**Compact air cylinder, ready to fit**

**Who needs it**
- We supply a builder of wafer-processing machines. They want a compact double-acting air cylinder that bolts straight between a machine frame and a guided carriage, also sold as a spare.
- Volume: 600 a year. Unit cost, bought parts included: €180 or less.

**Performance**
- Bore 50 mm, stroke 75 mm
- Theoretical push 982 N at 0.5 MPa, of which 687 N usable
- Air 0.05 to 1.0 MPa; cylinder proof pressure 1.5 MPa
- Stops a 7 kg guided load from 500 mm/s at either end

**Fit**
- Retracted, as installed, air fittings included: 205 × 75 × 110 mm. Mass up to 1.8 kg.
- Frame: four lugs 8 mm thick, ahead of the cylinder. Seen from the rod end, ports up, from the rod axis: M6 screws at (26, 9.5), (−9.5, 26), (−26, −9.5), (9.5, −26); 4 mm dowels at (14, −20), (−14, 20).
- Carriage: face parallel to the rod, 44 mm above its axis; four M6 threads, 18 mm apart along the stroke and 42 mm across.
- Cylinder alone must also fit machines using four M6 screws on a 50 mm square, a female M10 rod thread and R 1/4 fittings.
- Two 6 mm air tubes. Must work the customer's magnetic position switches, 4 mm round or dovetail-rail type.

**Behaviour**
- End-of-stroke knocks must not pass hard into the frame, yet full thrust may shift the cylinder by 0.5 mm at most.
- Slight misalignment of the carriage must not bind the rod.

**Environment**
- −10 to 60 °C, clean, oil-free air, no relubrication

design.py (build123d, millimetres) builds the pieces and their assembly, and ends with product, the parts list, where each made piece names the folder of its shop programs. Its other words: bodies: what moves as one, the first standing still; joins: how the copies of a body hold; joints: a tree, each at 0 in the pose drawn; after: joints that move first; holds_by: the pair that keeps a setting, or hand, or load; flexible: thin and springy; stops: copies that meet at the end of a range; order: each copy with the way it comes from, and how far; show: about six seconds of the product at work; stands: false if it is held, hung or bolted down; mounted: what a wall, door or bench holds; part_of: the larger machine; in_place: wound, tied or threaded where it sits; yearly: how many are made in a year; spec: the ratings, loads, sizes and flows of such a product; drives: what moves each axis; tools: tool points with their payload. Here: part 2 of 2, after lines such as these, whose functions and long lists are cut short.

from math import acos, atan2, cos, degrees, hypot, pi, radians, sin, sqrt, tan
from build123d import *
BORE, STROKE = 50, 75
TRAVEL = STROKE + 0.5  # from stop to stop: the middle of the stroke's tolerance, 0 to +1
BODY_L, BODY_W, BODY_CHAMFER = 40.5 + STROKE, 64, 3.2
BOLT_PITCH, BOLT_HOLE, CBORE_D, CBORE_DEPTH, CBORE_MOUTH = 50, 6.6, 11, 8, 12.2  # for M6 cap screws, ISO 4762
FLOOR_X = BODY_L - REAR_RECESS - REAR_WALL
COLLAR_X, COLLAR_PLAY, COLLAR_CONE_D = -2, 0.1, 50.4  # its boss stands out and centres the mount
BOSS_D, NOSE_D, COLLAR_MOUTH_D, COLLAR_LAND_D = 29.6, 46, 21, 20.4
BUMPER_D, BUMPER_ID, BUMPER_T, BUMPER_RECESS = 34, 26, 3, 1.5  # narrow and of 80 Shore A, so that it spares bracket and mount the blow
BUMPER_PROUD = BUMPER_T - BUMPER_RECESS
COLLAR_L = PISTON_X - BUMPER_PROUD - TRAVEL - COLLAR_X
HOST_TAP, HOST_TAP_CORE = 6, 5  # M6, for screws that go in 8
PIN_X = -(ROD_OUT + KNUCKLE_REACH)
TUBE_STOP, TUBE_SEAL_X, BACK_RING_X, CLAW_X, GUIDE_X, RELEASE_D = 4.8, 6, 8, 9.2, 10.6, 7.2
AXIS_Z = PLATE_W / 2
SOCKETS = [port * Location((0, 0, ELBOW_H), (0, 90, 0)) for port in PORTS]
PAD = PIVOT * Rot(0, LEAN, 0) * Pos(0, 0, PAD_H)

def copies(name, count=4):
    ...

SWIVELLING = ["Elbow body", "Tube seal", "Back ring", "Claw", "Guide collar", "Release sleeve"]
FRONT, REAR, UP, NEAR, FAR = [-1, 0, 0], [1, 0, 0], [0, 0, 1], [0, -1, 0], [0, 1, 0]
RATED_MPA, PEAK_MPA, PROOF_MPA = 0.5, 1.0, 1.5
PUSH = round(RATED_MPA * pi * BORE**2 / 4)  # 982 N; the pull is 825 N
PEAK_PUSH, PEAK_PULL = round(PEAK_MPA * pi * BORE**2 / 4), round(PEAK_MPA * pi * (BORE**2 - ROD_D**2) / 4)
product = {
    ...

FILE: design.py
    "tools": [{"on": "Bracket-1", "at": list(PAD.position), "payload_kg": 7}],  # what the bumpers stop at full speed; the host's guide carries its weight and any side force
    "order": [
        {"put": ["Body-1"]},
        {"group": "piston", "steps": [
            {"put": ["Rod-1"]},
            {"put": ["Spigot O-ring-1"], "from": REAR, "travel": 10},  # greased
            {"put": ["Piston-1"], "from": REAR, "travel": 15},
            {"put": ["Piston screw-1"], "from": REAR, "travel": 30},
            {"put": ["Piston seal-1"], "from": FRONT, "travel": 115},  # greased, as is its groove; it crosses the ramp and one land
            {"put": ["Wear ring-1"], "from": REAR, "travel": 15},  # greased
            {"put": ["Magnet-1"], "in_place": "opened"},
            {"put": ["Bumper-1"], "from": FRONT, "travel": 115},
            {"put": ["Bumper-2"], "from": REAR, "travel": 10}]},
        {"put": ["@piston"], "from": FRONT, "travel": 120},  # the bore is greased from end to end first
        {"group": "collar", "steps": [
            {"put": ["Collar-1"]},
            {"put": ["Bushing-1"], "from": REAR, "travel": 15},
            {"put": ["Rod seal-1"], "from": FRONT, "travel": 15},  # its hollow is filled with grease; folded to pass the mouth
            {"put": ["Tube gasket-1"], "from": REAR, "travel": 20}]},  # greased
        {"put": ["@collar"], "from": FRONT, "travel": 35},  # bushing, rod, ramp and flats are greased first
        {"put": ["Retaining ring-1"], "from": FRONT, "travel": 20},
        *[{"put": [f"{name}-{n}" for name in ["Elbow stud", "Swivel O-ring", *SWIVELLING]], "from": UP, "travel": 15} for n in (1, 2)],
        {"group": "mount", "steps": [
            {"put": ["Adapter plate-1"]},
            {"put": copies("Stud"), "from": REAR, "travel": 35},
            {"put": copies("Sleeve"), "from": FRONT, "travel": 30},
            {"put": copies("Isolator"), "from": FRONT, "travel": 30},
            {"put": ["Mount plate-1"], "from": FRONT, "travel": 30},
            {"put": copies("Isolator ring"), "from": FRONT, "travel": 20},
            {"put": copies("Domed washer"), "from": FRONT, "travel": 15},
            {"put": copies("Wave washer"), "from": FRONT, "travel": 10},
            {"put": copies("Nut"), "from": FRONT, "travel": 10}]},
        {"put": ["@mount"], "from": FRONT, "travel": 25},
        {"put": copies("Lock washer"), "from": REAR, "travel": 15},
        {"put": copies("Tie bolt"), "from": REAR, "travel": 125},
        {"group": "knuckle", "steps": [{"put": ["Knuckle-1"]}, {"put": ["Knuckle bush-1"], "from": NEAR, "travel": 20}, {"put": ["Knuckle bush-2"], "from": FAR, "travel": 20}]},
        {"put": ["@knuckle"], "from": FRONT, "travel": 35},  # the rod is drawn out for this, so that a spanner holds its flats
        {"put": ["Bracket-1"], "from": list(PAD.z_axis.direction), "travel": 60},
        {"put": ["Pin-1"], "from": NEAR, "travel": 45},
        {"put": ["Pin ring-1"], "from": NEAR, "travel": 10},
        {"put": ["Pin ring-2"], "from": FAR, "travel": 10},
    ],
    "show": [
        {"move": {"stroke": TRAVEL, "pivot": 35}, "seconds": 1.5},
        {"move": {"spin": 30}, "seconds": 0.7},
        {"move": {"spin": 0}, "seconds": 0.7},
        {"move": {"stroke": 0, "pivot": 0}, "seconds": 1.3},
        {"move": {"stroke": TRAVEL, "pivot": 35}, "seconds": 0.9},
        {"move": {"stroke": 0, "pivot": 0}, "seconds": 0.9},
    ],
    "stands": False,
    "mounted": ["Mount plate-1"],
    "part_of": "wafer-processing machine",
    "spec": {
        "grams": 1450,  # an estimate: 0.95 kg of cylinder, and the mount, bolts and clevis
        "size": [184, 68, 100],
        "mates": [["Body-1", "Rp1/4"], ["Body-1", f"holes {BOLT_PITCH}"], ["Rod-1", "M10"], ["Mount plate-1", f"M{HOST_TAP}"]],
        "work": [{"drive": "stroke", "by": "fluid", "out": "stroke", "travel": STROKE, "newtons": round(0.7 * PUSH), "rated": PUSH}],
        "loads": [{"in": "Body-1", "bar": 10 * PROOF_MPA},
                  *[{"on": "Knuckle-1", "newtons": force, "way": way, "at": [PIN_X, 0, AXIS_Z]} for force, way in ((PEAK_PUSH, REAR), (PEAK_PULL, FRONT))],
                  *[{"on": "Body-1", "newtons": force, "way": way, "at": [FLOOR_X, 0, AXIS_Z]} for force, way in ((PEAK_PUSH, REAR), (PEAK_PULL, FRONT))]],  # the thrust's reaction, through the mount
        "flows": [{"of": "air", "bar": 10 * PEAK_MPA, "in": list((socket * Pos(0, 0, TUBE_STOP)).position), "out": [x, 0, AXIS_Z + z], "open": {"stroke": at}, "bore": bore}
                  for socket, x, z, at, bore in (
                      (SOCKETS[0], BODY_L / 4, BORE / 3, STROKE / 2, 3.2),  # under way, for 500 mm/s
                      (SOCKETS[1], BODY_L * 3 / 4, BORE / 3, STROKE / 2, 3.2),
                      (SOCKETS[0], COLLAR_X + COLLAR_L + BUMPER_PROUD / 2, (BUMPER_D + NOSE_D) / 4, TRAVEL, 1),  # on the stops, to start
                      (SOCKETS[1], FLOOR_X - BUMPER_PROUD / 2, (BUMPER_D + NOSE_D) / 4, 0, 1))],
    },
}
